**Background**

Materials laboratories ash, calcine and melt samples of a few grams in small furnaces. They need a small open crucible that stands on a flat hearth or hangs in a holder plate, with the sample in view throughout. It is sold as a consumable and replaced when chipped or clouded.

**Goals**

- Hold a 4 mL working charge of up to 15 g, filling no more than two thirds of the brim volume.
- Let the user watch the sample from the side, including its surface while the crucible hangs.
- Run for hours at 950 °C, with heating at up to 150 K a minute.
- Survive being lifted hot into still air.
- Stand empty on a surface tilted by 15° without falling over.
- Add nothing to the sample, and withstand cleaning in 25% hydrochloric acid and deionised water.

**Constraints**

- Holder: a 3 mm plate of heat-resistant steel with plain round holes, 21.5 mm across when cold, at 30 mm pitch. The crucible must drop in from above, keep its support when pushed to one side, lift straight out, and never be pinched as the plate cools. Neighbours must not touch.
- Tongs: tips 2 mm thick grip the outside near the mouth, also while the crucible hangs.
- Overall height: 40 mm at most, for the furnace chamber.
- Empty mass: 12 g at most, for the balance and for quick heating.
- Volume: 2,000 a year, in small lots.
- Making cost: 12 euros each at most.
- Maker: a small laboratory-ware workshop doing flame and lathe work. It will not buy moulds for one pattern, and skilled hours are scarce.

## Design

**What heat, view and load ask for**

The charge is light. I take 20 g, a third above the brief, which is 0.2 N; with the crucible's own weight the support carries 0.3 N. Heat, knocks and the fit in a steel plate will decide the design.

The material must be clear at 950 °C, clean and resistant to hydrochloric acid. Alumina and porcelain stand the heat but hide the sample. Borosilicate glass is clear but softens near 820 °C. Sapphire would do the job at a price far outside 12 euros. Clear fused quartz is left: it serves continuously at 1,100 °C, and it expands by only 0.55 millionths per kelvin, so it tolerates uneven heating.

**Hanging in steel that shrinks**

Steel expands about thirty times as much as quartz. From 950 °C to room temperature the 21.5 mm hole closes by about 0.34 mm (21.5 × 17 × 10⁻⁶ × 930), while the crucible hardly changes.

A tapered cup that wedges in the hole would be the simplest shape. It loses because it sinks as the hole grows and is then squeezed as the hole closes. Three lugs on a straight wall avoid the wedge, but they need three separate joints and put the load on three points. I choose a straight body with a continuous ring that rests on the edge of the hole.

**A tube between the hole and the volume**

The body passes the cold hole, which is the smallest the hole ever gets. Stock tube of 20 mm leaves 1.5 mm of play. With a diameter tolerance of ±0.5 mm, at least 1.0 mm remains.

Two thirds full at 4 mL means 6 mL to the brim. An 18 mm tube with a 2 mm wall has a 14 mm bore and holds less than 5.9 mL even at the full 40 mm height. A 20 mm tube with a 3 mm wall has the same bore and fails too. With a 2 mm wall the bore is 16 mm, and a height of 35 mm gives 6.6 mL. A 1 mm wall would hold more, but it gives the glassblower half the glass to work with at the ring.

The floor is also 2 mm thick. The outside heel has a 4 mm radius and the inside corner 2 mm, from the same centre, so the section stays even from wall to floor.

**Standing up and finding the hole**

The 4 mm heel leaves a flat 12 mm across to stand on. The empty crucible's centre of mass is about 18 mm up. On a slope it falls once that centre passes the edge of the flat, at arctan(6 / 17.9), about 18°. An 8 mm heel would leave only 4 mm of flat and fall at about 6°. The same heel lets the bottom enter the hole when it is as much as 4.75 mm off centre.

**The ring: how wide and how high**

The ring is 25 mm across and 3.5 mm thick, with a fully round edge and a 0.75 mm fillet above and below. When centred, it overlaps the cold hole by 1.75 mm a side. The worst case is a hot hole, 21.84 mm across, with a 19.5 mm tube pushed against one side: about 0.4 mm still covers the far edge, on the steep outer part of the round, so the crucible hangs slightly tilted. A 23 mm ring would lose its bearing there. A 28 mm ring could touch its neighbour at 30 mm pitch; at 25 mm at least 2.6 mm stays free.

The lower fillet ends at a 10.75 mm radius, which is the edge of the cold hole. If the crucible sits off centre, the fillet rides on that edge and tends to guide it back.

A ring at the very lip would leave the tongs nothing to hold. I put its middle 6 mm below the lip. Above the upper fillet there is 2.8 mm of straight neck for the 2 mm tips, clear of the plate. Lower down, the ring would bring the plate in front of the sample. Here the plate's lower face lies 24.25 mm above the crucible's underside, and a 4 mL charge reaches about 22 mm.

**Stress where the glass is thickest**

Hanging puts 0.3 N over the ring's root, about 220 mm² (2π × 10 × 3.5), or roughly 0.001 MPa. That is nothing.

Heat matters more. Through the ring the glass is 4.5 mm thick from bore to edge. At 2.5 K/s and a diffusivity of 0.8 mm²/s, the far side lags by about 32 K (2.5 × 4.5² / 1.6). Fully restrained, that gives 72,000 × 0.55 × 10⁻⁶ × 32 / 0.83, or 1.5 MPa. I allow 7 MPa in lasting tension. The fillets keep a sharp notch out of this junction.

**Forming it without a mould**

Milling from solid quartz would start with 17 cm³ of glass to keep 4.7 cm³, and the ground faces would be frosted. Pressing needs a mould. Flame work on a glass lathe starts from stock tube and leaves the wall clear.

The ring could be wound from rod, but that adds a second piece, a seam and a long joint to fuse. Instead it is gathered from the tube. Its 534 mm³ take 4.7 mm of a tube whose section is 113 mm², so a tailstock stop sets the amount. A 1 mm wall would need almost twice that feed. A graphite mandrel, 15.7 mm across when cold for the nominal 16 mm bore, keeps the bore plain behind the ring; tube at the bottom of its tolerance needs a thinner one.

The process asks for round edges, fillets, and bare tube on both sides of the ring for the torch. Pulling the tube shut leaves a pip in the middle of the floor. It is kept on the inside, 3 mm across and 0.4 mm high, so that the underside stays flat. Both edges of the lip are fire-polished to a 0.7 mm radius. No face is ground.

**Order of work**

Clean tube is the only bought material, and there is nothing to assemble.

1. Chuck the tube at both ends and slide the mandrel in through the short tail.
2. Soften a band, feed in the tailstock, tool the ring square and withdraw the mandrel.
3. Pull off the tail, close the bottom and flatten it with a graphite paddle.
4. Saw the crucible from the stock, wash it, chuck it by the body and fire-polish the lip.
5. Flame off the haze, wash, and anneal at about 1,150 °C with slow cooling.
6. Check for strain between crossed polarisers, then gauge and pack.

The ring comes before the bottom because the mandrel needs an open tail.

**Check against the brief**

- Working charge: met at the drawn size, not yet for all stock tube. 4 mL is 61% of 6.6 mL, and a 19.5 mm tube with the same wall still holds about 6.2 mL. But 6 mL needs a bore of about 15.3 mm, which that tube loses once its wall passes 2.1 mm, so the tube order must set this least bore. The load is taken at 20 g.
- View: met. The charge's surface stays below the plate.
- 950 °C for hours: met by the material, at 1,100 °C continuous.
- 150 K a minute: met by calculation, 1.5 MPa at the ring.
- Lifting hot into still air: to be tested. A 100 K difference across the plain wall gives about 2.4 MPa, but the ring is thicker and cools less evenly.
- Standing at 15°: met, up to about 18°.
- Cleaning: met for the acid and water named.
- Purity: to be tested for each kind of sample. Hydrofluoric acid, hot alkalis and hot phosphoric acid attack quartz.
- Holder, fit and spacing: met, with at least 1.0 mm of play cold and 2.6 mm between neighbours.
- Holder, pushed fully to one side: to be tested. About 0.4 mm of cover is left at the worst edge hot, and the tilted crucible must slide back to the middle as the plate cools.
- Tongs: met, with 2.8 mm of straight neck.
- Height: met, 35 mm.
- Mass: met, about 10 g (4.73 cm³ × 2.2 g/cm³).
- Cost: not costed. Stock tube, a ring without a second piece, no mould and no grinding all serve it.
- Volume: not shown for 2,000 a year. The skilled minutes for each crucible must be worked out before release, and priced against the 12 euros.

I accept three weak spots. The pip can hold back a little residue when the floor is scraped. If the furnace overshoots to about 1,100 °C, salt from bare fingers starts white crystal patches, so clean gloves or tongs are needed. A chip at the lip or the ring's root ends the crucible's life, because nothing can be replaced separately.

design.py (build123d, millimetres) builds the pieces and their assembly, and ends with product, the parts list, where each made piece names the folder of its shop programs. Its other words: bodies: what moves as one, the first standing still; order: each copy with the way it comes from, and how far; carries: the load of its use; yearly: how many are made in a year; spec: the ratings, loads, sizes and flows of such a product.

FILE: design.py
"""Small flanged crucible: one body of clear fused quartz, which stands on a hearth or hangs by its ring."""
from build123d import *


# Cup
BODY_D = 20
WALL = 2
FLOOR = WALL  # as thick as the wall
HEIGHT = 35
HEEL_R = 4  # also leads the body into its holder
LIP_R = 0.7  # fire-polished edges
PIP_D = 3  # left in the middle of the floor where the tube is pulled shut
PIP_H = 0.4  # raised on the inside, so that the cup stands flat

# Flange ring: gathered from the tube itself
RING_D = 25
RING_T = 3.5  # solid, with the bore plain behind it
RING_DROP = 6  # from the lip to the middle of the ring

# The ring sits on the edge of a plain hole in the user's holder, to no standard
HOLDER_D = 21.5  # loose, since metal shrinks far more than quartz

MATERIAL = "quartz glass"
BODY_R = BODY_D / 2
BORE_R = BODY_R - WALL
INNER_HEEL_R = HEEL_R - WALL
RING_R = RING_D / 2
BEAD_R = RING_T / 2
BLEND_R = RING_R - BEAD_R - BODY_R  # from the bead into the wall, above and below
RING_Z = HEIGHT - RING_DROP
RING_UNDER = RING_Z - BEAD_R
RING_TOP = RING_Z + BEAD_R


def make_crucible():
    """Flat-bottomed cup with a round-edged ring under the lip, standing on z = 0."""
    with BuildPart() as crucible:
        # Body with its round heel
        with BuildSketch():
            Circle(BODY_R)
        extrude(amount=HEIGHT)
        fillet(crucible.edges().sort_by(Axis.Z)[0], HEEL_R)

        # Flange ring, blended into the wall
        with BuildSketch(Plane.XZ):
            with BuildLine():
                lower = JernArc((BODY_R, RING_UNDER - BLEND_R), (0, 1), BLEND_R, -90)
                bead = JernArc(lower @ 1, lower % 1, BEAD_R, 180)
                upper = JernArc(bead @ 1, bead % 1, BLEND_R, -90)
                Line(upper @ 1, lower @ 0)
            make_face()
        revolve(axis=Axis.Z)

        # Bore
        with BuildSketch(Plane.XY.offset(FLOOR)):
            Circle(BORE_R)
        extrude(amount=HEIGHT, mode=Mode.SUBTRACT)
        fillet(crucible.edges(Select.LAST).sort_by(Axis.Z)[0], INNER_HEEL_R)

        # Lip
        fillet(crucible.edges().group_by(Axis.Z)[-1], LIP_R)

        # Pip
        with BuildSketch(Plane.XZ):
            with BuildLine():
                top, foot = (0, FLOOR + PIP_H), (PIP_D / 2, FLOOR)
                TangentArc(top, foot, tangent=(1, 0))
                Polyline(foot, (0, FLOOR), top)
            make_face()
        revolve(axis=Axis.Z)
    return crucible.part


if __name__ == "__main__":
    crucible = make_crucible()
    assembly = Compound(children=[
        Location((0, 0, 0)) * crucible,  # Crucible-1
    ])

product = {
    "name": "Small flanged quartz crucible",
    "yearly": 2000,
    "pieces": {"Crucible": {"folder": "crucible", "material": MATERIAL, "finish": "clear"}},
    "bodies": {"crucible": ["Crucible-1"]},
    "order": [{"put": ["Crucible-1"]}],
    "carries": [{"on": ["Crucible-1"], "newtons": 0.2}],  # a charge of 20 g
    "spec": {
        "size": [RING_D, RING_D, HEIGHT],
        "grams": 10,
        "range_c": [20, 1100],
        "wetted": ["Crucible-1"],
        "meets": ["air", "HCl", "deionised water"],
        "mates": [["Crucible-1", f"holder hole {HOLDER_D}", [0, 0, RING_UNDER], [0, 0, -1]]],
    },
}
